We run a group of prosthetics clinics. We lend arms out for a fixed yearly fee and pay for every repair ourselves, so a snapped finger or burnt-out motor is our money. I want our own myoelectric right hand with a forearm socket, in the large adult size, for people who have lost the arm below the elbow. We'd fit about 300 a year, and I'd like parts and labour to stay under €3,500 an arm.

It should look like a hand: at most 210 mm from base to middle fingertip, 105 mm across the palm without the thumb, and 50 mm thick at the knuckles. The whole arm has to stay under 1.2 kg. An open finger should lift 1.4 kg on its pad, and the thumb should press with 20 N, both to hold a key against the index finger and to meet the fingertips. People will hang 45 kg of shopping on the bent fingers, with the arm straight down. Open hand to fist in 2.5 seconds is fine. Count on 500 grasps over a 14-hour day on one charge, with sweat, crumbs and the odd splash, but no swimming. Fingers hit door frames all the time, and that mustn't cost us a drive. A technician should be able to swap a finger in half an hour with hand tools.

It has to take the 40 mm electric quick-disconnect wrist we already stock, with its four contacts, and two of our 27 x 18 x 10 mm skin electrodes. Our chargers give 8.4 V through a 5.5 x 2.1 mm plug, and the arm must be dead while it's plugged in. We scan every limb. Take as your reference one about 84 x 82 mm at its thickest, ending about 165 mm short of where the hand begins.

## Design

**What the loads ask of one finger**

The shopping bag is 440 N. Shared evenly by four fingers and carried 20 mm from the knuckles, it puts 110 N x 20 mm = 2.2 N m on each knuckle.

The fingertip lift is as hard. The middle finger is the longest, with its pad 88 mm from the knuckle. Its outer joint is to bend with the knuckle, 1.2 times as fast when open, so the pad load counts twice: 13.7 N x (88 + 1.2 x 45) mm = 1.95 N m. Both cases need about 2 N m at the knuckle. One must be driven for seconds; the other must be held for minutes, preferably without current.

**Where five motors can go**

A motor in each finger would keep the palm free. A motor strong enough for this is 10 mm across and 38 mm long with gearhead and encoder. A 43 mm first segment has only about 18 mm between its joints' moving parts, and wires would then run through the pieces that get knocked. Cords from the forearm would have to cross the quick-disconnect wrist; they also stretch and wear, and we pay for each adjustment.

So each finger gets a lead screw in the palm that pulls the finger closed. A motor in line with its screw needs 38 + 7 + 41.5 = 87 mm, and the index side has 70 mm between knuckle bridge and wrist foot. Laid behind the screw and joined by spur gears at the wrist end, the drive is 57 mm long and 13.4 mm wide, or 16.8 mm at its large gear. It fits, as the fanned drives still stand 18 mm apart there. The thumb's first segment is 86 mm long, so it can hold its own motor.

**One pull of 180 N**

The motor gives 4.6 mN m at 1 A. A 4:1 head and gears of 15 and 54 teeth make 14.4:1, and the 4 mm screw has a lead of 0.7 mm. With 0.9 for the head, 0.95 for the gears and 0.35 for the screw, the pull is 4.6 x 14.4 x 2π / 0.7 x 0.30 = 178 N. The open finger's lever is 12.5 mm, so the pad load asks 1.95 / 0.0125 = 156 N, and the return spring adds a little. For the bag, the bent finger's lever is 13.3 mm, which makes 165 N.

The screw's lead angle is 3.6°, below a friction angle of about 6.6°, so it locks itself. The bag hangs without current or brake.

I follow this pull through the line:
- The folding link carries it on 4.9 mm² beside its eye, at 36 MPa.
- The 2 x 16 mm drive pin bears on 9.4 mm of nylon, at 9.5 MPa.
- The screw's M2.5 tail sees 178 / 3.4 = 52 MPa. A nut there takes the pull, so the wheel's cross pin carries only torque.
- A thrust bearing passes it to an aluminium block. The block presses the nylon drive housing up against the chassis bridge, so the housing works in compression.

**Fingers that give way to a door frame**

A rigid link would send every knock into the screw. Two short brass links can pull but fold when pushed, and the drive pin lies in the lower end of a curved slot. A knocked open finger folds onto the palm while the screw stands still. The little finger gives way through only 75°.

A crossed link bends the outer joint, so the fingers need no second motor and no wires. A torsion spring straightens them and keeps each pin in its slot end.

**A thumb with one motor**

Key grip and fingertip grip need the thumb in two places. A sixth motor would do it, but it adds a drive, a bridge channel and weight against a €3,500 limit. The wearer pushes the thumb across instead, through 68° between two notches. A sprung roller holds it with an estimated 0.4 N m, and a magnet and sensor report the position.

The thumb's own drive has a 16:1 head and gears of 26 and 43 teeth, and pushes with about 240 N at 0.83 A. Its lever is shortest when closed, at 9.6 mm. A link along the inner side turns the end joint back, so the pad keeps facing the fingers and moves as if it were 91 mm from the pivot. That gives 240 x 9.6 / 91 = 25 N.

**Sharing the forearm with the limb**

The palm is full, so the battery lies between limb and wrist. Per day, 500 grasps x 3.8 s x 5 motors x 0.3 A take 0.8 Ah, and 70 mA of standby over 14 hours takes 1.0 Ah. Two 18650 cells of 2.35 Ah leave 0.55 Ah for squeezing and ageing, and suit the 8.4 V charger. They measure 19 x 37.5 x 68 mm and slide between rails in a 58 mm tube. The charging plug opens a contact that parts the pack from the arm's ground.

Each electrode floats in a window of the inner socket, pressed to the skin by foam.

**Eighteen nylon shapes at 300 a year**

Socket and forearm shell differ for every wearer. Moulds for the other sixteen shapes, at an assumed €8,000 each, would add about €430 to every arm in the first year. Laser-sintered PA12 needs none and allows hollow, curved shells. Fingers and thumb are split where a mechanism must be laid in.

Metal goes mainly where force is concentrated, to save weight. The chassis and knuckles are milled 7075 aluminium, and flat links are laser-cut with reamed eyes. Lead nuts are phosphor bronze on stainless screws. Pads, gaiter and thumb boot are compression-moulded EPDM. Motors, bearings, wrist unit, electrodes and most fasteners are bought.

**Leads that stay out of the gears**

The main board lies behind the chassis. Six fine wires run to each motor and encoder. The thumb's lead has a slack loop, a tunnel in the palm shell and a rubber grommet. The controller shares at most 4 A among the motors. After power-up, the hand stays as it is until the wearer first opens it, so it drops nothing. The sliders then run gently to their open stops and the encoders count from there.

**Bench order and repair**

Each finger's drive is built as a cartridge and screwed to the chassis, followed by its finger. Thumb and palm shell go on together, then wrist, board, back cover, gaiter and boot.

To change a finger, the technician peels off boot and gaiter and takes off the back cover, which has three screws. The finger then comes off with one knuckle screw at the back and one screwed pin at the links, reached from the thumb side. Any finger but the index may need its neighbour on that side off first. A drive is slower to change: its finger, the wrist plate, the thumb and the palm shell must come off as well.

**Check against the brief**

- Size: met, with 191 of 210 mm long, 92 of 105 mm across and 42 of 50 mm thick at the knuckles.
- Mass: met by estimate, 1,050 of 1,200 g; the forearm varies with the wearer.
- 1.4 kg on a finger: to be tested. The reserve is little more than 10% and rests on assumed friction. The motor can give this force only briefly.
- 20 N at the thumb: to be tested; 25 N calculated at the worst end.
- 45 kg bag: to be tested. The finger line's sums assume that the fingers share evenly, and leave out the nylon's creep; both have to be worked out. The wrist unit's rating, the forearm's inserts in nylon and the socket's hold above the elbow need a pull test.
- Fist in 2.5 s: to be tested. At the free speed on 7.4 V, 23.3 mm at 12.3 mm/s takes 1.9 s, but gears, screw and springs add drag. Near an empty battery, at 6 V, even the free speed takes about 2.3 s.
- A day's charge: to be tested; 1.8 of 2.35 Ah before any squeezing. Just 4 A for one second in each grasp would use up the rest.
- Knocks: to be tested. Open fingers fold; side blows and blows against the pad have no such relief, and their load on pivots, links and screw must be calculated.
- Finger swap in half an hour: to be tested.
- Sweat, crumbs and splashes: not met yet. Gaiter and boot cover palm and thumb root, but the finger joints are open. The drive pins there are plain hardened steel and must change to a stainless grade; the link and anchor pins must be ordered in stainless too. Then the joints need a test with sweat and crumbs.
- Wrist, electrodes and charger: met, with the 40 mm unit's four contacts, windows 0.3 mm clear round 27 x 18 mm, and a 5.5 x 2.1 mm socket for 8.4 V.
- Reference limb: met, with room for 84 x 82 mm that ends 164 mm short of the hand.
- Dead while charging: met, as the plug cuts the arm's ground.
- €3,500: not costed; parts and labour must be priced before release. Sintering, four equal finger drives and the hand-set thumb serve it.

Two weak spots stay open. The thumb's notch is no lock: about 7 N sideways at the open pad pushes it over. The clinics have yet to say whether that is enough; if not, the bracket needs a lock. The return springs reach about 1,000 MPa in a fist, so their life needs a cycle test.

design.py (build123d, millimetres) builds the pieces and their assembly, and ends with product, the parts list, where each made piece names the folder of its shop programs. Its other words: bodies: what moves as one, the first standing still; joins: how the copies of a body hold; joints: a tree, each at 0 in the pose drawn; after: joints that move first; stops: copies that meet at the end of a range; loops: pins that close a linkage; couples: gears, screws, belts and cables; followers: pushed along until they touch; springs: their two ends; order: each copy with the way it comes from, and how far; show: about six seconds of the product at work; stands: false if it is held, hung or bolted down; mounted: what a wall, door or bench holds; along: threaded on before the wire is fixed; slings: cloth or cord fast to two bodies; yearly: how many are made in a year; spec: the ratings, loads, sizes and flows of such a product; drives: what moves each axis; tools: tool points with their payload; harnesses: wires and cables with their ends, holds and runs, cut to length. Part 1 of 3:

FILE: design.py
"""Myoelectric right hand with five lead-screw drives, on a quick-disconnect wrist and a below-elbow socket."""
import math
from bisect import bisect
from functools import cache
from itertools import accumulate

from build123d import *


# Outlines are lists of corners (a, b, fillet radius), or of circles (a, b, radius) that a belt wraps.
# Sculpted bodies are rows (z, x0, x1, y0, y1, fullness in front, fullness behind, y of the widest line, hollow).

# ---- Fits
PIN, PIN_TIGHT, PIN_FREE = 2, 1.98, 2.03  # dowel pin, and the reamed holes that grip it or turn on it
PRINT_PLAY = 0.2
TONGUE, FORK = 10, 16.6  # inner and outer member of every finger and thumb joint
GAP = TONGUE + 2 * PRINT_PLAY
PIVOT_BORE, PIVOT_D, PIVOT_LENGTH = 4.5, 4.46, 16.8
PIVOT_HEAD, PIVOT_HEAD_H, PIVOT_DRILLED, PIVOT_TAPPED = 6, 1, 9, 7
PIVOT_KEY, PIVOT_KEY_DEPTH, PIVOT_KEY_DRILLED = 2.55, 2, 3.5  # for a hexagon key of 2.5, ISO 2936
LINK_SHEET, BRASS_SHEET, LINK_SLOT = 2.5, 2.5, 2.7
BREAK = 0.3  # lead-in chamfers
M3_CLEAR, M3_SINK, SUNK = 3.4, 6.8, 0.04  # ISO 10642
TIP_SCREW, TIP_SCREW_LENGTH, TIP_SCREW_SEAT = 1.6, 6, 2.5
SHELL_SCREW, SHELL_SCREW_LENGTH, SHELL_SCREW_SEAT = 2.2, 9.5, 4

# ---- Hand frame: origin on the wrist axis at the hand's base, palm toward -y, thumb toward +x
WRIST_Z = 340
FINGERS = {  # knuckle, fan, first segment, outer segment
    "index": ((29.5, 4, 93), 0, 43, 46),
    "middle": ((6, 6, 93), 1.5, 43, 54),
    "ring": ((-16, 5, 90), 5, 43, 46),
    "little": ((-38.5, 2, 83), 9, 36, 38),
}
INDEX_TURN = 7  # about its own length, so that it draws up to the middle finger as they close
KNUCKLE_RANGE = 90  # in an empty fist the pads meet palm and boot from 82 on, and the current limit ends the stroke

# ---- Finger, in y and z from the knuckle pivot
ANCHOR, LINK_PIN = (5, 8.6), (-8, 4.5)  # crossed four-bar, 1.2 : 1 when open, 1.12 in all; the second counts from the middle pivot
DRIVE_PIN, DRIVE_PIN_LENGTH = (-10, 13), 16
DRIVE_SLOT = [DRIVE_PIN, (-9.5, 19), (-7.5, 24.5)]
EYE_UNDER, EYE_WAIST, EYE_TOP, EYE_FULL = 8.6, 26, 28, 8  # square cheeks close round the slot and carry the drive's pull
DRIVE_LINK, FOLDING_LINK, LINK_END = 8, 5.5, 2
DRIVE_LINK_FORK, DRIVE_LINK_HEAD, DRIVE_LINK_STEP, DRIVE_LINK_THROAT = 6, 3.4, 5, 2.3
COUPLING_EYES, COUPLING_BAR, COUPLING_BOW = (2.7, 3), 3, (-0.7, -8)  # bowed round the return spring
BRIDGE_TOP, BRIDGE_UNDER = -6, -14.5
KNUCKLE_NOSE, KNUCKLE_BACK, TANG_Y, TANG_END, TANG_SCREW_Z, TANG_RELIEF = 4.6, 12.5, 7, -14.3, -10, 3.2
KNUCKLE = [(0, 0, KNUCKLE_NOSE), (-KNUCKLE_NOSE, BRIDGE_TOP, 0), (TANG_Y, BRIDGE_TOP, 0), (TANG_Y, TANG_END, 0),
           (KNUCKLE_BACK, TANG_END, 0), (KNUCKLE_BACK - 12, 0, 12), (5.8, 7.2, 5)]
TANG_TAPPED = 8
KNUCKLE_ROUND, KNUCKLE_SLOT_FLOOR, KNUCKLE_SLOT = 2, 1.5, ((0, -8), (0, 9.6))
MIDDLE_PIVOT_D, MIDDLE_PIVOT_LENGTH, MIDDLE_PIVOT_SEAT, KNURL_LENGTH = 3.55, 16, 3.5, 2.5
FIRST_ROOM, FIRST_POCKET = 8, 6.6  # widths inside the first segment: for the coupling link, for the drive link
FIRST_BACK_WALL, HEEL, HUB_SWEEP = 6.5, -5, 12.9
SPRING_WIRE, SPRING_R, SPRING_PITCH, SPRING_TURNS = 0.7, 4, 0.74, 8  # 14 N mm open, 32 N mm and 1000 MPa in a fist
SPRING_SPLAY, SPRING_LEGS, SPRING_PRELOAD, SPRING_ROOM, SPRING_ARBOR = 13, (10, 6), 75, 7, 6.4
OUTER_HUB = [(0, 0, 5), (1, 9, 4), (*LINK_PIN, 3.3)]
OUTER_RELIEF = [(10, -8), (10, -1), (5.6, -1), (5.6, 5, 2), (-5, 11), (-12, 11), (-12, -8)]
OUTER_FACET = [(-4.2, 11), (-6.5, 20), (-12, 20), (-12, 11)]
OUTER_SPRING_ROOM = [(10, -8), (10, -1), (4.7, -1), (4.7, 2), (SPRING_R + SPRING_WIRE / 2, 3), (SPRING_R + SPRING_WIRE / 2, 7), (2.8, 7),
                     (2.8, 4.7), (-4.7, 4.7, 4.6), (-4.7, -8)]
OUTER_LINK_ROOM = [(-2, -4), (-2, 9.3, 3), (-12, 9.3), (-12, -4)]
FINGERTIP = [(-28, 7.2, -6.8, 6.6), (-23, 7.1, -9, 6), (-16, 6.8, -12, 1.8), (-9, 6.7, -14.6, -2.6),
             (-4.5, 6, -15.2, -5.6), (-1.5, 4.1, -14.2, -8), (0, 1.2, -12.2, -10.2)]  # z from the tip, half width, y0, y1
FINGER_PAD = [(-12, -26), (-7.5, -17, 6), (-12.3, -4.5, 3), (-10.5, 1), (-20, 1), (-20, -26)]
FINGER_PAD_KEY, PAD_KEY_WIDTH = [(-9.8, -15.2), (-4.8, -15.6, 0.6), (-7.9, -7.8, 0.6), (-11.3, -11.5)], 6  # a dovetail
FINGER_SCREWS, FINGER_ROOT_SCREW = [(-2, -17.5), (-9.2, -5.6)], (4.2, 11)

# ---- Drive: origin on the lead screw at the top of the bearing block, motor toward +y
SCREW_Y, BLOCK_TOP = -12.6, -56  # from the knuckle pivot
MODULE, BACKLASH, FINGER_GEARS, THUMB_GEARS = 0.3, 0.03, (15, 54), (26, 43)  # teeth of pinion and wheel
GEARS = [FINGER_GEARS] * 4 + [THUMB_GEARS]
CENTRES = MODULE * sum(FINGER_GEARS) / 2
THREAD, LEAD, SCREW_TIP = 4, 0.7, 29.8
COLLAR_D, COLLAR_H, RELIEF_D, RELIEF_H = 4.6, 1, 3, 1.1
BEARING_BORE, BEARING_D, RADIAL_H, THRUST_H = 3, 8, 3, 3.5  # MR83 and F3-8M
JOURNAL, JOURNAL_LENGTH, CROSS_PIN, CROSS_PIN_Z = 2.99, 12.1, 1, -11.3
TAIL, TAIL_PITCH, TAIL_END, TAIL_RUN_OUT, TAIL_NUT = 2.5, 0.45, -15.7, 0.9, (5, 2)  # the nut passes the screw's pull to the wheel
BLOCK_H, BLOCK_WEB_HOLE, MOTOR_SEAT = 7, 6, 4.5
BLOCK_HALF, BLOCK_BACK = 6.7, CENTRES + 6.7
BLOCK = [(BLOCK_HALF, BLOCK_BACK, 1.5), (-BLOCK_HALF, BLOCK_BACK, 1.5), (-BLOCK_HALF, 7, 10), (-5.4, -5.4, 3),
         (5.4, -5.4, 3), (BLOCK_HALF, 7, 10)]
THUMB_BLOCK = [(0, CENTRES, 6.2), (-6.5, 4, 2), (-6, -3.4, 2), (6, -3.4, 2), (6.5, 4, 2)]
BLOCK_SCREWS, BLOCK_SCREW_SEAT, BLOCK_SCREW_ROOM = [(-4.7, 5), (4.7, 5)], -6, 4
MOTOR_D, MOTOR_NOSE, MOTOR_NOSE_PITCH, MOTOR_SHAFT = 10, 5.5, 0.5, 2
MOTOR_LENGTH, ENCODER_LENGTH, FINGER_GEARHEAD, THUMB_GEARHEAD = 24, 4, 10.4, 14.1
PINION_Z, PINION_WIDTH, PINION_BORE, SHAFT_FLAT = -10.4, 3, 2.03, 0.2
WHEEL_Z, WHEEL_HUB, WHEEL_HUB_H, WHEEL_WIDTH, WHEEL_BOSS_H = -13.5, 6, 3.6, 2, 0.3  # leaves the screw 0.1 of end play
SLIDER, SLIDER_ROUND, SLIDER_TOP, SLIDER_END, SLIDER_THROAT = 8, 1.5, 2.3, -30.2, -6  # z from its pin
SLIDER_NECK, SLIDER_SHOULDER, SLIDER_LUG = 6, -16.5, 4.6  # a folding finger passes over the neck, and its links round the lugs
SLIDER_BORE, SLIDER_BORE_END, SLIDER_TAPPED, SLIDER_DRILLED = 4.3, -2.4, 8.5, 10.5
NUT_THREAD, NUT_PITCH, NUT_H, NUT_FLANGE, NUT_FLANGE_H, NUT_NECK, NUT_NECK_TOP = 6, 0.5, 8, 7.6, 0.8, 5.3, 1.9
HOUSING_H = BRIDGE_UNDER - BLOCK_TOP
EARS, EAR_R, EAR_H = [(7.4, 29), (-7.4, 8)], 2.4, 3
WIRE_WINDOW = (10.2, 7.5)

# ---- Thumb; the bracket's frame stands on the swing axis with +y along its arm
SWING_AXIS, LATERAL, SWING_RANGE = (19, -21), 30, 68
THUMB_BASE, THUMB_LEAN, THUMB_LENGTH, THUMB_RANGE, TIP_BEND = (17, 16), 36.5, 86, 33, 27
HORN, PUSH_PIN, PUSH_LINK = (9.3, 17.8), (27, 12.7), 12.5
BRACKET_UNDER, BRACKET_TOP, BARREL_R = 7.1, 20.5, 7
BRACKET = [(0, BRACKET_TOP, 0), (0, BRACKET_UNDER, 0), (17, BRACKET_UNDER + 5, 5), (*PUSH_PIN, 3), (*THUMB_BASE, 4.5)]
HORN_SLOT, HORN_SLOT_FLOOR, PUSH_SLOT = ((0, 6.5), (0, 12)), 14.8, ((0, 24), (0, 33))
SHAFT, SHAFT_FREE, SHAFT_LENGTH = 4, 4.03, 20
SHAFT_SCREW, SHAFT_SCREW_Z = 2, 5
STOP_PIN, STOP_PIN_TIGHT, STOP_PIN_LENGTH, STOP_R, STOP_SLOT, STOP_SLOT_DEPTH = 2.5, 2.48, 6, 4.5, 2.6, 2.2
DETENT_Z, ROLLER, ROLLER_LENGTH, ROLLER_SLOT, ROLLER_SLOT_DEPTH = 14.5, 4, 6, 4.2, 4.2
NOTCH_ROOT, NOTCH_ANGLE, NOTCH_ROUND, NOTCH_FLOOR = 5.8, 120, 1.5, 10.7
DETENT_WIRE, DETENT_COIL, DETENT_COILS, DETENT_FREE = 1, 5, 13, 24  # 65 N on the greased roller hold 0.4 N m
DETENT_BORE, DETENT_THREAD, DETENT_SCREW, DETENT_TAPPED = 5.15, 6, 6, 8
DETENT_ANGLES = (180 + LATERAL, 180 + LATERAL + SWING_RANGE)
MAGNET_D, MAGNET_H, MAGNET_SEAT, MAGNET_Z, MAGNET_ANGLE = 3, 2, 3.1, 16.5, 312
SENSOR = (1.5, 4, 3)
THUMB_DRIVE, THUMB_DRIVE_TILT = (6, 50), 3
THUMB_LEDGE_UNDER, THUMB_LEDGE_BORE = 1, 5.4  # clear of thrust washer and collar
# round a drive with its motor beside the screw
THUMB = [(20, -9, 9, -11.5, 13.1, 2.8, 2.8, 0), (32, -10, 10, -14.5, 12.8, 2, 2.4, 0), (44, -11, 11, -16, 13.3, 1.9, 2.7, 1),
         (58, -11, 11, -14.5, 13.8, 1.9, 3.2, 2), (70, -9.2, 9.2, -13.2, 10, 2, 2.5, 0), (81, -8, 8, -12.5, 6, 2.3, 2.8, -1)]
THUMB_LEG, THUMB_EAR = [(0, 0, 5.8), (1, 24, 7.5)], [(0, THUMB_LENGTH, 5), (-2, 72, 6)]
THUMB_SCREWS = [(4, 70), (-6, 67)]
THUMB_LINK_KNEE, THUMB_LINK_BAR, THUMB_LINK_EYE = (-14, 43), 3.2, 2.5
THUMB_CHANNEL = [(-8, 18), (-10.8, 44), (-10.8, 58), (-9, 84), (-22, 84), (-22, 18)]
TIP_PIN = (-10.2, 6.4)
THUMB_TIP = [(3, 7.5, -11.5, 5), (9, 8.6, -13, 5.1), (14, 9.2, -14.4, 5.1), (20, 9.2, -12.6, 5), (25, 8.7, -9.8, 4.7), (30, 7.4, -6.4, 4.2),
             (33, 5, -3.3, 3.3), (34.5, 1.6, -0.6, 1.4)]  # z, half width, y0, y1
FINGER_FULL, THUMB_FULL = 2.3, 3.2  # of the pads: the thumb's is flat enough for two fingers
TIP_HUB = [(0, 0, 4.6), (-1, 9, 4), (*TIP_PIN, 2.8)]
TIP_RELIEF = [(9, -6), (9, 5.6), (-5, 5.6), (-7, 4), (-16, 4), (-16, -6)]
TIP_LINK_ROOM = [(-3.5, -3), (-6.5, 10, 2), (-16, 10), (-16, -3)]
THUMB_PAD = [(-16, 10.6), (-8.5, 12, 3), (-1.7, 30, 4), (3.5, 36), (-16, 36)]
THUMB_PAD_KEY = [(-8.2, 16.5), (-4.2, 14.3, 0.6), (-1.6, 22.3, 0.6), (-6.5, 21.5)]  # a dovetail
TIP_SCREWS = [(0.3, 10), (1, 23.5)]

# ---- Chassis, in x and z
WEB_FRONT, WEB_BACK, BRIDGE_FRONT, BRIDGE_BACK = 11, 13.5, -2, 15.5
RIB_FRONT, SEAT_PLAY, SEAT_END = 5, 0.3, -11.5  # between the drives' seats, ribs run from the foot to the bridge
LEAD_BAY = (1.8, 60, 24, 35.5, 5.7)  # for the thumb's leads
BRIDGE_LAND, BRIDGE_END, BRIDGE_BLEND, INSIDE_R = 8.8, 7, 6.5, 2.2
PLATE_TOP, FOOT_TOP, FOOT_LEFT = 3, 8, -14
LUG_R, LUG_TOP, LUG_PLAY = 5, 24, 0.1
COLUMN_LEFT, COLUMN_RIGHT, COLUMN_FRONT = SWING_AXIS[0] - LUG_R, SWING_AXIS[0] + LUG_R, SWING_AXIS[1] + BARREL_R + 0.3
WEB = [(-42, 36, 6), (-33, 22, 10), (-23, 9, 6), (FOOT_LEFT, PLATE_TOP), (COLUMN_RIGHT, PLATE_TOP), (COLUMN_RIGHT, 13, 8),
       (33, 30, 10), (40.5, 65, 10)]
WEB_WINDOWS = [(-18, 1, FOOT_TOP, 17), (COLUMN_LEFT, COLUMN_RIGHT, LUG_TOP, 31)]
GROMMET_BORES, GROMMET_FLANGE, GROMMET_SQUEEZE = [(19.3, 26, 2), (16.2, 26, 1.3)], 1, 0.3  # x, z, d: thumb's motor, its sensor
GROMMET_SLIT = 0.3
FOOT_CORNER, FOOT_CORNER_TOP = [(17, 16), (22, 5, 8), (22, -9, 5.2), (27, -14), (27, 16)], 7
COVER_SCREWS = [(17.5, 73), (-25, 65), (6, 12.5)]
WRIST_SCREWS = [(x, y) for x in (-7.5, 7.5) for y in (-7.5, 7.5)]
FOOT_PILOT, WIRE_BORE, FOOT_TAPPED, FOOT_DRILLED = 10, 7.5, 9.2, 10.2
BOARD = [(-31, 22), (10, 22), (10, 37), (28, 37), (28, 61), (-20, 61), (-20, 54), (-31, 54)]
BOARD_H, BOARD_SCREWS, POST_D = 1, [(-27.5, 26), (24.5, 48.5), (-16.5, 50), (6.5, 33)], 4.6
BOARD_SOCKETS = {"J1": (22, 61), "J2": (6.5, 61), "J3": (-14, 61), "J4": (-25.5, 54),  # mouths: fingers, thumb, its sensor, wrist
                 "J5": (22.5, 37), "J6": (14, 37), "J7": (-4.5, 22)}

# ---- Palm skin
SEAM_Y = 5
HEEL_Z = 1
PALM = [(-4, -24, 24.5, -27, 27, 2, 2, SEAM_Y, 0), (HEEL_Z, -28, 27.5, -27, 27, 2, 2.2, SEAM_Y, 0),
        (8, -35.5, 32, -26, 26, 2.8, 2.5, SEAM_Y, 0), (16, -41, 36.5, -25, 25.5, 3.9, 2.7, SEAM_Y, 0.5),
        (30, -45, 41, -23.5, 25, 4.6, 2.9, SEAM_Y, 3), (48, -48, 42.5, -22, 24, 4.7, 3.3, SEAM_Y, 5),
        (66, -49, 43, -21.5, 23, 5, 4, SEAM_Y, 5), (90, -49, 42.5, -21, 21, 5, 5, SEAM_Y, 5)]
COVER_WALL, GAITER_WALL, PALM_WALL, SEAM_GAP = 1.5, 1.8, 1.5, 0.3
GAITER_LIP, GAITER_LIP_H, WHEEL_ROOM = 0.8, 1.5, 0.5
RIB_CREST_X, RIB_R, RIB_TOP, RIB_PITCH, RIBS, RIB_DEPTH = 25, 224, 74, 5, 9, 1
THUMB_OPENING, THUMB_OPENING_Y = [(13.5, -2), (24.5, -2), (24.5, 5), (30, 12, 4), (30, 31, 4), (11, 31, 4), (11, 6, 2)], -8
TUNNEL_X, TUNNEL_Z, TUNNEL, TUNNEL_WALL, TUNNEL_MOUTH, TUNNEL_RIB = 17.8, 25, 2.6, 0.9, -11, 1.6
CRADLE_UNDER, CRADLE_TOP, CRADLE_PLAY = -5.5, -2, 0.15  # from the top of the bearing blocks
BOSS_D, COVER_SCREW_SEAT = 6.4, 1
BUTTON, BUTTON_D, BUTTON_H, BUTTON_SEAT, BUTTON_HOLE, BUTTON_STEM, BUTTON_STEM_END = (-3, 50), 15, 1, 23, 10, 3.6, 19
BOOT_WALL, BOOT_FOLDS, BOOT_FOLD = 1.2, 5, 1
BOOT_BULGE, BOOT_BULGE_R, BOOT_BULGE_H = (17, 13), 5, 2  # over the screw of the thumb's pivot
BOOT_REAR_FOLD = 4.5  # these folds pay out as the thumb swings, so that the rubber doesn't stretch
BOOT_FULL = [(0, 2, 2.7), (1, 2, 2.65), (3, 2, 2.35), (5, 2, 2.5), (7, 2.2, 2.7), (11, 2.4, 2.7)]  # ring, fullness inside and outside
BOOT = [  # in the bracket's frame: inner y and z, outer y and z, x0, x1, how far the rear wall draws in toward the swing axis
    (31.3, 63.9, 56.9, 44.8, -12.2, 12.2, 0), (26.5, 57.5, 51.9, 38.7, -12.1, 12.1, 0), (22.5, 55.5, 48, 33, -12, 12, 0),
    (18, 55, 43.5, 27, -12, 12.5, 1), (14, 54.5, 38.5, 20, -12, 13, 2), (10, 54.5, 33.5, 11.7, -12.5, 13, 5),
    (5, 54.5, 26, 5.2, -14, 13, 9), (0, 53.5, 16, 1.5, -17, 13.5, 10), (-5, 52, 7, -1, -19, 13.5, 6),
    (-10, 48, -4, -1, -20, 13, 1), (-15, 42, -11, 1, -18, 7, 0), (-19, 34, -17, 8, -12, 0, 0)]

# ---- Wrist
PLATE_D, PLATE_UNDER, PLATE_RIM, PLATE_STEP_D, PLATE_PILOT_D, PLATE_PILOT_TOP, PLATE_RECESS = 50, -1.2, 0.9, 44, 9.96, 5.5, 0.7
COUPLING_FACE = PLATE_UNDER + PLATE_RECESS
COUPLING_D, COUPLING_FLANGE, COUPLING_HEAD, COUPLING_CORE, COUPLING_BORE = 40, 46, 38, 33, 28  # electric quick-disconnect wrist
COUPLING_WALL, COUPLING_TOP, COUPLING_SEAT, COUPLING_CORE_END, COUPLING_END = 3.5, -3.5, -5.5, -21, -26
COUPLING_BALLS, COUPLING_BALL, COUPLING_BALL_Z = 18, 3, -16
COAX_D, COAX_NECK, COAX_PIN, COAX_TOP, COAX_END, COAX_FLANGE, COAX_UNDER = 14, 10, 6, -1, -20, -22, -29
COUPLING_KEY, COUPLING_KEY_TOP, KEYWAY, KEYWAY_TOP = 3.95, 21.5, 4, 21.8
PH_6, COAX_SOCKET = (13.8, 4.5, 4.5), (9, 0, COAX_UNDER)  # JST housing: width, thickness, depth in the socket
WRIST_COLLAR_D, WRIST_COLLAR_TOP, WRIST_COLLAR_END, WRIST_COLLAR_LIP, WRIST_COLLAR_BEVEL = 55, -1.5, -22, 41, 1
RING_THREAD, RING_PITCH, RING_THREAD_END, RING_END, RING_BORE, RING_STEP = 50, 1, -13, -34, 45, -12
RING_GROOVES, RING_GROOVE, RING_GROOVE_D = (-13, -25, -30), 2, 48
COLLAR_CLEAR, COLLAR_RELIEF = 50.6, 2.5
SPANNER_HOLE, SPANNER_Z = 5, -17.5  # at the back, for a pin spanner DIN 1810 B 52-55

# ---- Forearm
TUBE_D, TUBE_TOP, SEAM_Z, SPIGOT_END, ARM_WALL = 58, -22.3, -97, -112, 2.5
SPIGOT_PLAY, RING_LEDGE = 0.3, 2
SPIGOT_SCREWS, SPIGOT_SCREW_Z, SPIGOT_SCREW_R = (0, 60, 120, 180), -105, 29.3
TUBE_LINES = (-27, -33, -38, -52, -65, -80)
KNOB_Z, KNOB_D, KNOB_TOP_D, KNOB_H, KNOB_BORE, KNOB_BORE_DEPTH, KNOB_SKIRT, KNOB_SKIRT_DEPTH = -64, 16, 14, 9, 4, 7, 12.5, 2.2
SWITCH_FLAT, SWITCH_WALL, SWITCH_BUSH, SWITCH_D, SWITCH_LENGTH, SWITCH_SHAFT = 28, 2.5, 7, 12, 9, 4.08
SWITCH_THROW = 45
JACK_ANGLE, JACK_Z, JACK_THREAD, JACK_LENGTH = 35, -85, 8, 13
BATTERY, BATTERY_X, RETAINER, RETAINER_SCREW_Y = (19, 37.5, 68), -3, (10, 50, 1.5), 22.2
POWER_BOARD, POWER_BOARD_H = [(11, 20), (5, 25.2), (-4, 25.2), (-16, 15)], 1.6  # half of its outline, from the battery's axis
BRIM_Z = -284
FOREARM = [(BRIM_Z, -51, 43.9, -45.3, 45.3), (-268, -49, 43.5, -44.8, 44.8), (-235, -46, 42.8, -43, 43), (-210, -43.5, 42.2, -42, 42),
           (-184, -41.5, 41.6, -40, 40), (-165, -38, 40.8, -38, 38), (-150, -34, 38, -35, 35), (-135, -31, 34, -32, 32),
           (-116, -30, 32, -30.5, 30.5), (SEAM_Z - SEAM_GAP, -29, 31, -29.5, 29.5)]
BAND_Z, BAND_WIDTH, BAND_SLANT, BAND_H = -264, 15, 5, 0.8
BAND_TAB, BAND_TAB_WIDTH = [(40.6, -239), (41.6, -239), (45.4, -252, 6), (45.4, -265, 2), (41.5, -266)], 14
# Socket and shell are sintered for each wearer, from a scan of the limb. The wings close 18 above the elbow's condyles
SOCKET_CUFF = [(-WRIST_Z, -45, 31.5, -40, 40), (-330, -43, 29.5, -41, 41), (-316, -49.5, 36.5, -43, 43), (-305, -51.5, 39, -44, 44),
               (-294, -51.5, 41.5, -45, 45), (BRIM_Z, -50.5, 43, -44.5, 44.5)]
SOCKET_TRIM = [(-60, -306), (-24, -306, 12), (-14, -WRIST_Z, 12), (20, -WRIST_Z, 12), (30, -316, 10), (60, -316), (60, 0), (-60, 0)]
SOCKET_CUP = [(-286, -48.3, 41.1, -42.6, 42.6), (-270, -46.5, 40.7, -42.1, 42.1), (-248, -42, 38, -33, 33),
              (-222, -39, 36, -31, 31), (-190, -33, 32, -28, 28), (-170, -22, 22, -20, 20), (-161, -6, 6, -6, 6)]
SOCKET_ROOM = [(-WRIST_Z - 1, -42.5, 29, -37, 37), (-330, -39.8, 26.3, -38, 38), (-316, -46.2, 33.2, -40, 40), (-305, -48, 35.8, -41, 41),
               (-286, -42.5, 35, -36.5, 36.5), (-270, -40.5, 34.7, -35, 35), (-248, -39, 34.5, -30, 30), (-222, -36.5, 33.5, -28.5, 28.5),
               (-190, -30.5, 29.5, -25.5, 25.5), (-172, -20, 20, -18, 18), (-164, -5, 5, -5, 5)]
SOCKET_FIN, SOCKET_FIN_SPAN = 3, (-212, -186)  # four fins seat the cup's end in the shell
BRIM_SCREWS, BRIM_SCREW_Z = (0, 45, 90, 135, 180), -277
INSERT_SEAT, INSERT_D, INSERT_LENGTH, INSERT_BOSS = 3, 4, 4, 9
ELECTRODE, ELECTRODE_AT, ELECTRODE_LEAN = (18, 10, 27), (-1.5, 27.5, -234), 2.5
ELECTRODE_ARM, ELECTRODE_ARM_LENGTH, ELECTRODE_PLAY, ELECTRODE_FRAME, ELECTRODE_FRAME_H = 3, 4, 0.3, 2, 8
CUSHION = (12, 4, 22)  # foam, squeezed by a third, presses the electrode on the skin with about 7 N

HAND = Pos(0, 0, WRIST_Z)
ON_FLOOR = (Align.CENTER, Align.CENTER, Align.MIN)
CUT, KEEP = Mode.SUBTRACT, Mode.INTERSECT
FROM_BACK, FROM_FRONT, FROM_BELOW = Rot(-90, 0, 0), Rot(90, 0, 0), Rot(180, 0, 0)


# ---- Frames, in the hand's frame

def yz(point):
    return Pos(0, *point)


def seen_from(frame, place):
    """y and z of a place in another frame."""
    at = (frame.inverse() * place).position
    return at.Y, at.Z


def link_frame(a, b):
    """Stands on a, with z toward b."""
    return yz(a) * Rot(math.degrees(math.atan2(a[0] - b[0], b[1] - a[1])), 0, 0)


def slider_height(pin, link):
    """Where a link of this length from the pin meets the lead screw's axis."""
    return pin[1] - math.sqrt(link ** 2 - pin[0] ** 2)


def radial(angle, radius, z, x=0):
    """Stands on a round wall, with z outward."""
    return Pos(x, 0, z) * Rot(0, 0, angle) * Pos(radius, 0, 0) * Rot(0, 90, 0)


KNUCKLES = [Pos(*at) * Rot(0, -fan, -INDEX_TURN * (name == "index")) for name, (at, fan, _, _) in FINGERS.items()]
FIRST_LENGTHS = [first for _, _, first, _ in FINGERS.values()]
OUTER_LENGTHS = [outer for _, _, _, outer in FINGERS.values()]
MIDDLES = [f * Pos(0, 0, length) for f, length in zip(KNUCKLES, FIRST_LENGTHS)]
SWING = Pos(*SWING_AXIS) * Rot(0, 0, -90 - LATERAL)
THUMB_FRAME = SWING * yz(THUMB_BASE) * Rot(-THUMB_LEAN, 0, 0)
TIP_FRAME = THUMB_FRAME * Pos(0, 0, THUMB_LENGTH) * Rot(TIP_BEND, 0, 0)
DRIVES = [f * Pos(0, SCREW_Y, BLOCK_TOP) for f in KNUCKLES] + [THUMB_FRAME * yz(THUMB_DRIVE) * Rot(180 + THUMB_DRIVE_TILT, 0, 0)]
FINGER_PULL, THUMB_PUSH = seen_from(DRIVES[0], KNUCKLES[0] * yz(DRIVE_PIN)), seen_from(DRIVES[4], SWING * yz(PUSH_PIN))
SLIDER_HEIGHTS = [slider_height(FINGER_PULL, DRIVE_LINK + FOLDING_LINK)] * 4 + [slider_height(THUMB_PUSH, PUSH_LINK)]
THUMB_LINK_ENDS = seen_from(THUMB_FRAME, SWING * yz(HORN)), seen_from(THUMB_FRAME, TIP_FRAME * yz(TIP_PIN))
SLIDER_STOP, THUMB_STOP = SLIDER_HEIGHTS[0] + SLIDER_SHOULDER, SLIDER_HEIGHTS[4] + SLIDER_END - NUT_FLANGE_H
DETENT_LIFT = BARREL_R + ROLLER / 2 - NOTCH_ROOT - ROLLER / 2 / math.sin(math.radians(NOTCH_ANGLE / 2))
ROLLER_Y = SWING_AXIS[1] + BARREL_R + ROLLER / 2 - DETENT_LIFT
DETENT_FITTED = WEB_BACK - DETENT_SCREW - ROLLER_Y - ROLLER / 2


# ---- Sketches

def closed(turns):
    """A face from turns (entry, middle, exit), joined by straight lines."""
    edges = []
    for (a, middle, b), following in zip(turns, turns[1:] + turns[:1]):
        if (a - b).length > 1e-6:
            edges.append(Edge.make_three_point_arc(a, middle, b))
        if (following[0] - b).length > 1e-6:
            edges.append(Edge.make_line(b, following[0]))
    return Face(Wire(edges))


def outline(corners):
    """A polygon with filleted corners."""
    points, turns = [Vector(c[0], c[1]) for c in corners], []
    for k, (p, corner) in enumerate(zip(points, corners)):
        r = corner[2] if len(corner) > 2 else 0
        u, v = (points[k - 1] - p).normalized(), (points[(k + 1) % len(points)] - p).normalized()
        half = math.acos(max(u.dot(v), -1)) / 2
        run = r / math.tan(half)
        turns.append((p + u * run, p + (u + v).normalized() * (r / math.sin(half) - r), p + v * run) if run > 1e-3 else (p, p, p))
    return closed(turns)


def belt(circles):
    """What a belt encloses that runs anticlockwise round the circles."""
    leaving = [math.atan2(b[1] - a[1], b[0] - a[0]) - math.acos((a[2] - b[2]) / math.dist(a[:2], b[:2]))
               for a, b in zip(circles, circles[1:] + circles[:1])]
    turns = []
    for k, (x, y, r) in enumerate(circles):
        wrap = (leaving[k] - leaving[k - 1]) % math.tau
        turns.append([Vector(x + r * math.cos(t), y + r * math.sin(t)) for t in (leaving[k - 1] + wrap * f for f in (0, 0.5, 1))])
    return closed(turns)


def bar(a, b, width):
    return belt([(*a, width / 2), (*b, width / 2)])


def disc(centre, d):
    return Pos(*centre) * Face(Wire.make_circle(d / 2))


def panel(a0, a1, b0, b1, r=0):
    return outline([(a0, b0, r), (a1, b0, r), (a1, b1, r), (a0, b1, r)])


def curved_slot(points, width):
    with BuildSketch(mode=Mode.PRIVATE) as slot:
        SlotArc(Edge.make_three_point_arc(*points), width)
    return slot.face()


def polar(r, angle):
    return r * math.cos(math.radians(angle)), r * math.sin(math.radians(angle))


def tip_circle(teeth):
    return MODULE * (teeth + 2)


def gear_outline(teeth):
    """Involute teeth of 20 degrees."""
    pitch = MODULE * teeth / 2
    base, root, tip = pitch * math.cos(math.radians(20)), pitch - 1.25 * MODULE, pitch + MODULE

    def involute(r):
        pressure = math.acos(min(base / r, 1))
        return math.tan(pressure) - pressure

    def flank(r, tooth, hand):
        half = (math.pi * MODULE / 2 - BACKLASH) / (2 * pitch) + involute(pitch) - involute(r)
        return Vector(*polar(r, 360 * tooth / teeth + hand * math.degrees(half)))

    turns, foot = [], max(base, root)
    for k in range(teeth):
        turns += [[flank(root, k, -1)] * 3, [flank(r, k, -1) for r in (foot, pitch, tip)],
                  [flank(r, k, 1) for r in (tip, pitch, foot)], [flank(root, k, 1)] * 3]
    return closed(turns)


# ---- Features of the part that is being built

def along_x(sketch, x0, x1, mode=Mode.ADD):
    return extrude(Plane.YZ.offset(x0) * sketch, amount=x1 - x0, dir=(1, 0, 0), mode=mode)


def across(sketch, width=60, mode=Mode.ADD):
    return along_x(sketch, -width / 2, width / 2, mode)


def along_y(sketch, y0, y1, mode=Mode.ADD, at=Location()):
    return extrude(at * (Plane.XZ.offset(-y0) * sketch), amount=y1 - y0, dir=Plane(at).y_dir, mode=mode)


def along_z(sketch, z0, z1, mode=Mode.ADD):
    return extrude(Plane.XY.offset(z0) * sketch, amount=z1 - z0, dir=(0, 0, 1), mode=mode)


def turned(profile, mode=Mode.ADD, at=Location()):
    """Revolves corners (diameter, z) about the z axis of a place."""
    add(at * Solid.revolve(Plane.XZ * outline([(d / 2, *rest) for d, *rest in profile]), 360, Axis.Z), mode=mode)


def rod(d, z0, z1, edge=0, bore=0):
    """The profile of a rod or tube."""
    rim = [(d - 2 * edge, z0), (d, z0 + edge), (d, z1 - edge), (d - 2 * edge, z1)] if edge else [(d, z0), (d, z1)]
    return [(bore, z0), *rim, (bore, z1)]


def screw_seats(places, d, length, seat):
    """Counterbore and clearance in the +x half, pilot in the -x half."""
    for place in places:
        along_x(disc(place, 2 * d + 0.1), seat, 20, CUT)
        along_x(disc(place, d + PRINT_PLAY), 0, seat, CUT)
        along_x(disc(place, 0.78 * d), seat - length - 0.6, 0, CUT)


# ---- Sculpted bodies

def eased(rows, z):
    """The row at z, on curves through the rows that never overshoot them."""
    z = min(max(z, rows[0][0]), rows[-1][0])
    k = min(bisect([r[0] for r in rows], z), len(rows) - 1) - 1
    h = rows[k + 1][0] - rows[k][0]
    t, values = (z - rows[k][0]) / h, []
    for i in range(1, len(rows[0])):
        before, rate, after = ((rows[j + 1][i] - rows[j][i]) / (rows[j + 1][0] - rows[j][0])
                               for j in (max(k - 1, 0), k, min(k + 1, len(rows) - 2)))
        p, q = (2 * rate * other / (rate + other) if rate * other > 0 else 0 for other in (before, after))
        values.append(rows[k][i] + h * t * (p * (1 - t) ** 2 + rate * t * (3 - 2 * t) + q * t * (t - 1)))
    return values


def oval(front, back, count):
    """Points round a unit section: a fullness of 2 is an ellipse, 6 nearly square."""
    for k in range(count):
        c, s = polar(1, 360 * (k + 0.5) / count)
        n = back if s > 0 else front
        r = (abs(c) ** n + abs(s) ** n) ** (-1 / n)
        yield r * c, r * s


def section(count, z, x0, x1, y0, y1, front=2, back=2, mid=None, hollow=0):
    mid = (y0 + y1) / 2 if mid is None else mid
    depth = lambda u, v: y1 - mid if v > 0 else mid - y0 - hollow * (1 - u * u) ** 2 * (1 + 0.9 * u)
    return [Vector((x0 + x1) / 2 + u * (x1 - x0) / 2, mid + v * depth(u, v), z) for u, v in oval(front, back, count)]


def lofted(rings):
    return Solid.make_loft([Wire([Edge.make_spline(ring, periodic=True, parameters=list(range(len(ring) + 1)))]) for ring in rings])


def body(rows, wall=0, span=None, steps=14, count=24):
    """A smooth solid along z through the rows, or the room that a wall leaves inside it."""
    z0, z1 = span or (rows[0][0], rows[-1][0])
    fine = [z0 + (z1 - z0) * k / 600 for k in range(601)]
    sizes = [eased(rows, z)[:4] for z in fine]
    run = [0, *accumulate(math.hypot(fine[1] - z0, 2 * max(abs(p - q) for p, q in zip(a, b))) for a, b in zip(sizes, sizes[1:]))]
    rings = []
    for z in [fine[bisect(run, run[-1] * k / steps) - 1] for k in range(steps)] + [z1]:
        below, ring, above = (section(count, at, *eased(rows, at)) for at in (z - 1, z, z + 1))
        normals = [(ring[(k + 1) % count] - ring[k - 1]).cross(above[k] - below[k]).normalized() for k in range(count)]
        rings.append([p - Vector(n.X, n.Y) * (wall / (1 - n.Z ** 2)) for p, n in zip(ring, normals)])
    return lofted(rings)


def digit(rows, fullness):
    """A finger or thumb end from rows (z, half width, y0, y1)."""
    return body([(z, -half, half, y0, y1, fullness, 2.5) for z, half, y0, y1 in rows], steps=22, count=16)


def half(whole, side):
    with BuildPart() as part:
        add(whole)
        split(bisect_by=Plane.YZ, keep=Keep.TOP if side > 0 else Keep.BOTTOM)
    return part.part


# ---- Fingers

def make_knuckle():
    with BuildPart() as part:
        across(belt(KNUCKLE), TONGUE)
        crown = [e for e in part.edges() if abs(abs(e.center().X) - TONGUE / 2) < 1e-6
                 and (e.center().Z > BRIDGE_TOP + 0.1 or e.center().Y > KNUCKLE_BACK - 0.1)]
        fillet(crown, KNUCKLE_ROUND)
        across(disc((TANG_Y - TANG_RELIEF / 2, BRIDGE_TOP), TANG_RELIEF), mode=CUT)  # lets the tang seat
        along_z(bar(*KNUCKLE_SLOT, LINK_SLOT), KNUCKLE_SLOT_FLOOR, 15, CUT)
        across(disc((0, 0), PIVOT_BORE), mode=CUT)
        with Locations(Plane((0, KNUCKLE_BACK, TANG_SCREW_Z), z_dir=(0, 1, 0))):
            CounterSinkHole(M3_CLEAR / 2, M3_SINK / 2, KNUCKLE_BACK - TANG_Y, 90)
        lead_in(yz((0, 0)) * Rot(0, 90, 0), PIVOT_BORE, -TONGUE / 2, TONGUE / 2)
        pin_hole(ANCHOR, TONGUE)
    return part.part


def lead_in(place, d, z0, z1):
    """Chamfers the mouths of a bore along the z axis of a place; None leaves a mouth sharp."""
    for z, inward in ((z0, 1), (z1, -1)):
        if z is not None:
            turned([(0, z), (d + 2 * BREAK, z), (d - BREAK, z + inward * 1.5 * BREAK), (0, z + inward * 1.5 * BREAK)], CUT, place)


def pin_hole(point, width):
    """Reamed across x; the dowel pin goes in from the chamfered side, until it meets the press's anvil."""
    across(disc(point, PIN_TIGHT), mode=CUT)
    lead_in(yz(point) * Rot(0, 90, 0), PIN_TIGHT, None, width / 2)


def first_segment(length):
    rows = [(-6, -8.8, 8.8, -14, 10, EYE_FULL, 3.5, 0), (11, -8.6, 8.6, -14, 9.6, EYE_FULL, 3, 0), (EYE_WAIST, -7.7, 7.7, -13, 9.2, 4, 2.8, 0),
            ((EYE_WAIST + length) / 2, -8, 8, -11, 9.4, 2.5, 2.8, 0), (length + 6, -8.2, 8.2, -10, 9.4, 3, 3, 0)]
    shoulder = length + HEEL - PRINT_PLAY  # the outer segment's heel stops here
    brow = max(length - 11, EYE_TOP)
    side = [(-5.2, -4.9, 5.1), (5.2, -4.9, 5.1), (5.2, 8, 6), (8, 14.5), (11, 15.5), (11, shoulder), (4.8, shoulder),
            (4.8, length + 4.8, 4.7), (-4.8, length + 4.8, 4.7), (-4.8, length - 5, 6), (-8, brow, 6),
            (-15, brow - 4.5), (-15, EYE_UNDER, 2.5), (-5.2, EYE_UNDER, 1.5)]
    knuckle_room = [(-6, -7), (12, -7), (12, 15), (-1, 15, 5), (-6, 8)]
    outer_room = [(-HUB_SWEEP, length - HUB_SWEEP, HUB_SWEEP - 0.2), (FIRST_BACK_WALL - 1, length - HUB_SWEEP, 5),
                  (FIRST_BACK_WALL - 1, length + 6), (-HUB_SWEEP, length + 6)]
    with BuildPart() as part:
        add(body(rows, steps=8))
        across(outline(side), mode=KEEP)
        across(outline(knuckle_room), GAP, CUT)
        across(outline(outer_room), GAP, CUT)
        along_z(outline([(-FIRST_ROOM / 2, -10, 3.9), (FIRST_ROOM / 2, -10, 3.9), (FIRST_ROOM / 2, FIRST_BACK_WALL, 1),
                         (-FIRST_ROOM / 2, FIRST_BACK_WALL, 1)]), 0, length, CUT)
        across(panel(-16, -5, 5, 19.5, 1.5), FIRST_POCKET, CUT)
        across(curved_slot(DRIVE_SLOT, 2 * LINK_END + 1), FIRST_POCKET, CUT)
        along_y(panel(-2, 2, 10, length - 21, 0.5), -16, -5, CUT)
        across(outline([(5, 13), (8.2, 13), (5, 23)]), LINK_SLOT + PRINT_PLAY, CUT)
        across(curved_slot(DRIVE_SLOT, PIN + PRINT_PLAY), mode=CUT)
        across(disc(ANCHOR, PIN + 2 * BREAK), mode=CUT)  # lets the anchor pin in
        across(disc((0, 0), PIVOT_D + PRINT_PLAY), mode=CUT)
        across(disc((0, length), MIDDLE_PIVOT_SEAT), mode=CUT)
        for hand in (-1, 1):
            along_x(disc((0, 0), PIVOT_HEAD + 0.4), hand * FORK / 2, hand * FORK, CUT)
            with Locations((hand * 10.2, -1.5, length - 9.5)):
                Sphere(2.9, mode=CUT)
    return part.part


def make_first_segment():
    return first_segment(FIRST_LENGTHS[0])


def make_short_first_segment():
    return first_segment(FIRST_LENGTHS[3])


def outer_skin(length):
    tip = [(length + z, *sizes) for z, *sizes in FINGERTIP]
    return digit([(HEEL, 5.6, -3, 8.3), (3, 6.9, -4.5, 8.5), *tip], FINGER_FULL)


def outer_screws(length):
    return [FINGER_ROOT_SCREW, *((y, length + z) for y, z in FINGER_SCREWS)]


@cache
def outer_segment(length):
    """Both halves in one, from the middle pivot."""
    with BuildPart() as part:
        add(outer_skin(length))
        across(outline([(-9, -8), (4, -8), (4, 0), (-9, 2)]), mode=CUT)
        across(outline(OUTER_FACET), mode=CUT)
        for hand in (-1, 1):
            along_x(outline(OUTER_RELIEF), hand * TONGUE / 2, hand * FORK, CUT)
        across(belt(OUTER_HUB), TONGUE)
        across(outline(OUTER_SPRING_ROOM), SPRING_ROOM, CUT)
        across(outline(OUTER_LINK_ROOM), LINK_SLOT + PRINT_PLAY, CUT)
        across(disc((0, 0), SPRING_ARBOR), SPRING_ROOM)
        across(Pos(0, length) * outline(FINGER_PAD), mode=CUT)
        across(Pos(0, length) * outline(FINGER_PAD_KEY), PAD_KEY_WIDTH, CUT)
        across(disc((0, 0), MIDDLE_PIVOT_D + PRINT_PLAY), mode=CUT)
        across(disc(LINK_PIN, PIN + PRINT_PLAY), mode=CUT)
        screw_seats(outer_screws(length), TIP_SCREW, TIP_SCREW_LENGTH, TIP_SCREW_SEAT)
    return part.part


def make_outer_half():
    return half(outer_segment(OUTER_LENGTHS[0]), -1)


def make_outer_cap():
    return half(outer_segment(OUTER_LENGTHS[0]), 1)


def make_long_outer_half():
    return half(outer_segment(OUTER_LENGTHS[1]), -1)


def make_long_outer_cap():
    return half(outer_segment(OUTER_LENGTHS[1]), 1)


def make_short_outer_half():
    return half(outer_segment(OUTER_LENGTHS[3]), -1)


def make_short_outer_cap():
    return half(outer_segment(OUTER_LENGTHS[3]), 1)


def pad(skin, region, key):
    with BuildPart() as part:
        add(skin)
        across(outline(region), mode=KEEP)
        across(outline(key), PAD_KEY_WIDTH)
    return part.part


def make_finger_pad():
    return pad(Pos(0, 0, -OUTER_LENGTHS[0]) * outer_skin(OUTER_LENGTHS[0]), FINGER_PAD, FINGER_PAD_KEY)


def coupling_ends(first):
    return ANCHOR, (LINK_PIN[0], first + LINK_PIN[1])


def flat_link(spine, width, eyes, holes, thickness):
    with BuildPart() as part:
        with BuildSketch(Plane.YZ) as side:
            add([bar(a, b, width) for a, b in zip(spine, spine[1:])])
            for (end, toward), eye, hole in zip((spine[:2], spine[:-3:-1]), eyes, holes):
                if 2 * eye > width:
                    add(disc(end, 2 * eye))
                    on_eye = side.vertices().filter_by(lambda v: abs(math.dist((v.X, v.Y), end) - eye) < 1e-3)
                    fillet(on_eye.sort_by_distance(toward)[:2], 2)
                add(disc(end, hole), mode=CUT)
        extrude(amount=thickness / 2, both=True)
        if holes[1] == PIN_TIGHT:
            pin_hole(spine[-1], thickness)
    return part.part


def coupling_link(first):
    length = math.dist(*coupling_ends(first))
    spine = [(0, 0), (COUPLING_BOW[0], length + COUPLING_BOW[1]), (0, length)]
    return flat_link(spine, COUPLING_BAR, COUPLING_EYES, (PIN_FREE, PIN_TIGHT), LINK_SHEET)


def make_coupling_link():
    return coupling_link(FIRST_LENGTHS[0])


def make_short_coupling_link():
    return coupling_link(FIRST_LENGTHS[3])


def make_folding_link():
    """With the drive link it only pulls: the two fold under a push, which spares screw and motor."""
    return flat_link([(0, 0), (0, FOLDING_LINK)], 2 * LINK_END, (LINK_END, LINK_END), (PIN_FREE, PIN_FREE), BRASS_SHEET)


def make_drive_link():
    with BuildPart() as part:
        across(bar((0, 0), (0, DRIVE_LINK), 2 * LINK_END), DRIVE_LINK_FORK)
        for hand in (-1, 1):
            along_x(panel(-5, 5, DRIVE_LINK_STEP, 15), hand * DRIVE_LINK_HEAD / 2, hand * DRIVE_LINK_FORK, CUT)
        along_y(bar((0, -5), (0, DRIVE_LINK_THROAT), LINK_SLOT), -5, 5, CUT)
        along_x(disc((0, 0), PIN), -DRIVE_LINK_FORK, 0, CUT)  # tapped for the knee pin
        along_x(disc((0, 0), PIN_FREE), 0, DRIVE_LINK_FORK, CUT)
        pin_hole((0, DRIVE_LINK), DRIVE_LINK_HEAD)
    return part.part


def spring_path():
    """Leg in the first segment, coils about x, leg in the outer segment."""
    width = SPRING_PITCH * (SPRING_TURNS - SPRING_SPLAY / 360)
    coils = Plane.YZ.offset(-width / 2).location * Rot(0, 0, SPRING_SPLAY) * Edge.make_helix(SPRING_PITCH, width, SPRING_R)
    return [Edge.make_line(coils @ 0 + Vector(0, *polar(SPRING_LEGS[0], SPRING_SPLAY - 90)), coils @ 0), coils,
            Edge.make_line(coils @ 1, coils @ 1 + Vector(0, 0, SPRING_LEGS[1]))]


def make_return_spring():
    path = Wire(spring_path())
    with BuildPart() as part:
        with BuildSketch(Plane(path @ 0, z_dir=path % 0)):
            Circle(SPRING_WIRE / 2)
        sweep(path=path)
    return part.part


def drill_point(d, angle=118):
    return d / 2 / math.tan(math.radians(angle / 2))


def make_pivot():
    """Sleeve with a socket head; an M3 screw in its end closes it. Origin under the head."""
    end, floor, pilot = PIVOT_LENGTH, PIVOT_LENGTH - PIVOT_DRILLED, PIVOT_KEY_DRILLED - PIVOT_HEAD_H
    with BuildPart() as part:
        turned([(0, -PIVOT_HEAD_H), (PIVOT_HEAD - 1, -PIVOT_HEAD_H), (PIVOT_HEAD, 0.5 - PIVOT_HEAD_H), (PIVOT_HEAD, 0), (PIVOT_D, 0),
                (PIVOT_D, end - BREAK), (PIVOT_D - 2 * BREAK, end), (3, end), (3, end - PIVOT_TAPPED), (2.5, end - PIVOT_TAPPED),
                (2.5, floor + drill_point(2.5)), (0, floor)])
        turned([(0, -PIVOT_HEAD_H), (PIVOT_KEY + 0.05, -PIVOT_HEAD_H), (PIVOT_KEY + 0.05, pilot - drill_point(PIVOT_KEY)), (0, pilot)], CUT)
        with BuildSketch(Plane.XY.offset(-PIVOT_HEAD_H)):
            RegularPolygon(PIVOT_KEY / 2, 6, major_radius=False)
        extrude(amount=PIVOT_KEY_DEPTH, mode=CUT)
    return part.part


def make_middle_pivot():
    """One end is knurled, and grips the first segment."""
    return make_pin(MIDDLE_PIVOT_D, MIDDLE_PIVOT_LENGTH, BREAK)

# ---- Drives

def make_lead_screw():
    start = COLLAR_H + RELIEF_H
    with BuildPart() as part:
        turned([(0, TAIL_END), (TAIL - 2 * BREAK, TAIL_END), (TAIL, TAIL_END + BREAK), (TAIL, -JOURNAL_LENGTH),
                (JOURNAL, -JOURNAL_LENGTH), (JOURNAL, 0), (COLLAR_D, 0), (COLLAR_D, COLLAR_H), (RELIEF_D, COLLAR_H),
                (RELIEF_D, start), (THREAD, start), (THREAD, SCREW_TIP - 0.5), (THREAD - 1, SCREW_TIP), (0, SCREW_TIP)])
        across(disc((0, CROSS_PIN_Z), CROSS_PIN), mode=CUT)
    return part.part


def make_lead_nut():
    """It is run into the slider on a mandrel, with thread locker, and so takes pull as well as push."""
    with BuildPart() as part:
        turned([(THREAD, 0), (NUT_FLANGE, 0), (NUT_FLANGE, NUT_FLANGE_H), (NUT_NECK, NUT_FLANGE_H), (NUT_NECK, NUT_NECK_TOP),
                (NUT_THREAD, NUT_NECK_TOP), (NUT_THREAD, NUT_H - BREAK), (NUT_THREAD - 2 * BREAK, NUT_H), (THREAD, NUT_H)])
    return part.part


def make_slider():
    core, tapped, drilled = NUT_THREAD - NUT_PITCH, SLIDER_END + SLIDER_TAPPED, SLIDER_END + SLIDER_DRILLED
    with BuildPart() as part:
        along_z(panel(-SLIDER / 2, SLIDER / 2, -SLIDER / 2, SLIDER / 2, SLIDER_ROUND), SLIDER_END, SLIDER_TOP)
        for hand in (-1, 1):
            along_x(panel(-SLIDER, SLIDER, SLIDER_SHOULDER, SLIDER), hand * SLIDER_NECK / 2, hand * SLIDER, CUT)
            along_y(panel(-SLIDER, SLIDER, SLIDER_THROAT, SLIDER), hand * SLIDER_LUG / 2, hand * SLIDER, CUT)
        across(panel(-SLIDER, SLIDER, SLIDER_THROAT, SLIDER), LINK_SLOT, CUT)
        turned([(0, SLIDER_END), (NUT_THREAD, SLIDER_END), (NUT_THREAD, tapped), (core, tapped), (core, drilled),
                (SLIDER_BORE, drilled + drill_point(core - SLIDER_BORE, 140)), (SLIDER_BORE, SLIDER_BORE_END),
                (0, SLIDER_BORE_END + drill_point(SLIDER_BORE, 140))], CUT)
        pin_hole((0, 0), SLIDER_NECK)
    return part.part


def wheel(teeth):
    top = WHEEL_HUB_H + WHEEL_WIDTH
    with BuildPart() as part:
        along_z(gear_outline(teeth), WHEEL_HUB_H, top)
        along_z(disc((0, 0), WHEEL_HUB), 0, WHEEL_HUB_H)
        along_z(disc((0, 0), COLLAR_D), top, top + WHEEL_BOSS_H)
        along_z(disc((0, 0), BEARING_BORE), 0, top + WHEEL_BOSS_H, CUT)
        lead_in(Location(), BEARING_BORE, None, top + WHEEL_BOSS_H)
        across(disc((0, CROSS_PIN_Z - WHEEL_Z), CROSS_PIN), mode=CUT)
    return part.part


def make_wheel():
    return wheel(FINGER_GEARS[1])


def make_thumb_wheel():
    return wheel(THUMB_GEARS[1])


def flatted(d):
    """The section of the gearhead's shaft."""
    x = d / 2 - SHAFT_FLAT
    y = math.sqrt(d * d / 4 - x * x)
    return closed([(Vector(x, y), Vector(-d / 2, 0), Vector(x, -y))])


def pinion(teeth):
    with BuildPart() as part:
        along_z(gear_outline(teeth), 0, PINION_WIDTH)
        along_z(flatted(PINION_BORE), 0, PINION_WIDTH, CUT)
        lead_in(Location(), PINION_BORE, None, PINION_WIDTH)
    return part.part


def make_pinion():
    return pinion(FINGER_GEARS[0])


def make_thumb_pinion():
    return pinion(THUMB_GEARS[0])


def bearing_block(plan, screws):
    with BuildPart() as part:
        along_z(plan, -BLOCK_H, 0)
        along_z(disc((0, 0), BLOCK_WEB_HOLE), -BLOCK_H, 0, CUT)
        along_z(disc((0, 0), BEARING_D), -RADIAL_H, 0, CUT)
        along_z(disc((0, 0), BEARING_D), -BLOCK_H, RADIAL_H - BLOCK_H, CUT)
        lead_in(Location(), BEARING_D, -BLOCK_H, 0)
        along_z(disc((0, CENTRES), MOTOR_D + 0.2), -MOTOR_SEAT, 0, CUT)
        along_z(disc((0, CENTRES), MOTOR_NOSE), -BLOCK_H, 0, CUT)
        for place in screws:
            along_z(disc(place, TIP_SCREW + 0.2), -BLOCK_H, 0, CUT)
            along_z(disc(place, BLOCK_SCREW_ROOM), -BLOCK_H, BLOCK_SCREW_SEAT, CUT)
    return part.part


def make_bearing_block():
    return bearing_block(outline(BLOCK), BLOCK_SCREWS)


def make_thumb_block():
    return bearing_block(belt(THUMB_BLOCK), [])


def slider_guide():
    reach = SLIDER / 2 + 0.15
    return panel(-reach, reach, -reach, reach, SLIDER_ROUND)


def make_drive_housing():
    """The guide narrows at its top: there the slider's shoulders stop when the finger is open."""
    ear_face, neck = BLOCK_BACK - EAR_H, SLIDER_NECK / 2 + 0.15
    with BuildPart() as part:
        along_z(outline(BLOCK), 0, HOUSING_H)
        for x, z in EARS:
            along_y(bar((0, z), (x, z), 2 * EAR_R), ear_face, BLOCK_BACK)
            along_y(disc((x, z), 4.2), -10, ear_face, CUT)
            along_y(disc((x, z), 2 + PRINT_PLAY), ear_face, BLOCK_BACK, CUT)
        along_z(slider_guide(), 0, SLIDER_STOP, CUT)
        along_z(slider_guide() & panel(-neck, neck, -SLIDER, SLIDER), SLIDER_STOP, HOUSING_H, CUT)
        chamfer(part.faces().sort_by(Axis.Z)[0].inner_wires()[0].edges(), BREAK)
        corners = panel(-10, 10, HOUSING_H - 2, HOUSING_H + 1) - panel(-BLOCK_HALF, BLOCK_HALF, 0, HOUSING_H, 2)
        along_y(corners, CENTRES + 1, BLOCK_BACK, CUT)
        along_z(disc((0, CENTRES), MOTOR_D + 0.3), 0, HOUSING_H, CUT)
        across(panel(CENTRES - 3.6, CENTRES + 3.6, 7, 32, 1.5), mode=CUT)
        along_y(panel(-3.5, 3.5, HOUSING_H - WIRE_WINDOW[1], HOUSING_H + 2, 1), CENTRES, BLOCK_BACK, CUT)
        for place in BLOCK_SCREWS:
            along_z(disc(place, 0.78 * TIP_SCREW), 0, 6.8, CUT)
    return part.part


# ---- Thumb

def stop_slot():
    first, last = DETENT_ANGLES
    return curved_slot([polar(STOP_R, angle) for angle in (first, (first + last) / 2, last)], STOP_SLOT)


def detent_notches():
    out, aside = polar(5, NOTCH_ANGLE / 2)
    notch = outline([(NOTCH_ROOT, 0, NOTCH_ROUND), (NOTCH_ROOT + out, -aside), (NOTCH_ROOT + out, aside)])
    return [Rot(0, 0, angle) * notch for angle in DETENT_ANGLES]


def make_thumb_bracket():
    with BuildPart() as part:
        across(belt(BRACKET), TONGUE)
        along_z(disc((0, 0), 2 * BARREL_R), BRACKET_UNDER, BRACKET_TOP)
        fillet([e for e in part.edges().filter_by(Axis.Z) if 1 < e.center().Y < BARREL_R], INSIDE_R)
        along_z(disc((0, 0), SHAFT_FREE), BRACKET_UNDER, BRACKET_TOP, CUT)
        lead_in(Location(), SHAFT_FREE, BRACKET_UNDER, BRACKET_TOP)
        along_z(bar(*HORN_SLOT, LINK_SLOT), HORN_SLOT_FLOOR, BRACKET_TOP, CUT)
        along_z(bar(*PUSH_SLOT, LINK_SLOT), BRACKET_UNDER, BRACKET_TOP, CUT)
        along_z(stop_slot(), BRACKET_UNDER, BRACKET_UNDER + STOP_SLOT_DEPTH, CUT)
        across(disc(THUMB_BASE, PIVOT_BORE), mode=CUT)
        lead_in(yz(THUMB_BASE) * Rot(0, 90, 0), PIVOT_BORE, -TONGUE / 2, None)
        for place in (HORN, PUSH_PIN):
            pin_hole(place, TONGUE)
        for notch in detent_notches():
            along_z(notch, NOTCH_FLOOR, BRACKET_TOP, CUT)
        turned([(0, -drill_point(MAGNET_SEAT)), (MAGNET_SEAT, 0), (MAGNET_SEAT, 3), (0, 3)], CUT, magnet_place())
    return part.part


def magnet_place():
    return radial(MAGNET_ANGLE, BARREL_R - MAGNET_H - 0.3, MAGNET_Z)


@cache
def thumb_body():
    """Both shells in one; they enclose the bearing block and guide the slider, whose nut stops on a ledge when the thumb is open."""
    with BuildPart() as room:
        along_z(belt([(x, y, r + 0.1) for x, y, r in THUMB_BLOCK]), -BLOCK_H - 0.05, 0.05)
        across(panel(CENTRES, 2 * CENTRES, -BLOCK_H - 0.05, 0.05), LINK_SLOT + 0.5)
        along_z(belt([(0, 0, 7.2), (0, CENTRES, 4.7)]), PINION_Z - 0.5, -BLOCK_H)
        along_z(disc((0, 0), WHEEL_HUB + 1.5), WHEEL_Z - 0.2, -BLOCK_H)
        along_z(disc((0, 0), WHEEL_HUB + 0.5), TAIL_END, -BLOCK_H)
        along_z(slider_guide(), 0, THUMB_LEDGE_UNDER)
        along_z(disc((0, 0), THUMB_LEDGE_BORE), THUMB_LEDGE_UNDER, THUMB_STOP)
        along_z(slider_guide(), THUMB_STOP, 45)
        along_z(disc((0, CENTRES), MOTOR_D + 0.3), 0, 45)
    with BuildPart() as cheeks:
        for hand in (-1, 1):
            for circles in (THUMB_LEG, THUMB_EAR):
                along_x(belt(circles), hand * GAP / 2, hand * FORK / 2)
        fillet([e for e in cheeks.edges() if abs(e.center().X) > FORK / 2 - 0.01], 1)
    with BuildPart() as part:
        add(body(THUMB, steps=10))
        add(cheeks.part)
        add(THUMB_FRAME.inverse() * DRIVES[4] * room.part, mode=CUT)
        across(outline(THUMB_CHANNEL), LINK_SLOT + 0.5, CUT)
        for z in (0, THUMB_LENGTH):
            across(disc((0, z), PIVOT_D + PRINT_PLAY), mode=CUT)
        screw_seats(THUMB_SCREWS, SHELL_SCREW, SHELL_SCREW_LENGTH, SHELL_SCREW_SEAT)
    return part.part


def make_thumb_shell():
    return half(thumb_body(), -1)


def make_thumb_cover():
    return half(thumb_body(), 1)
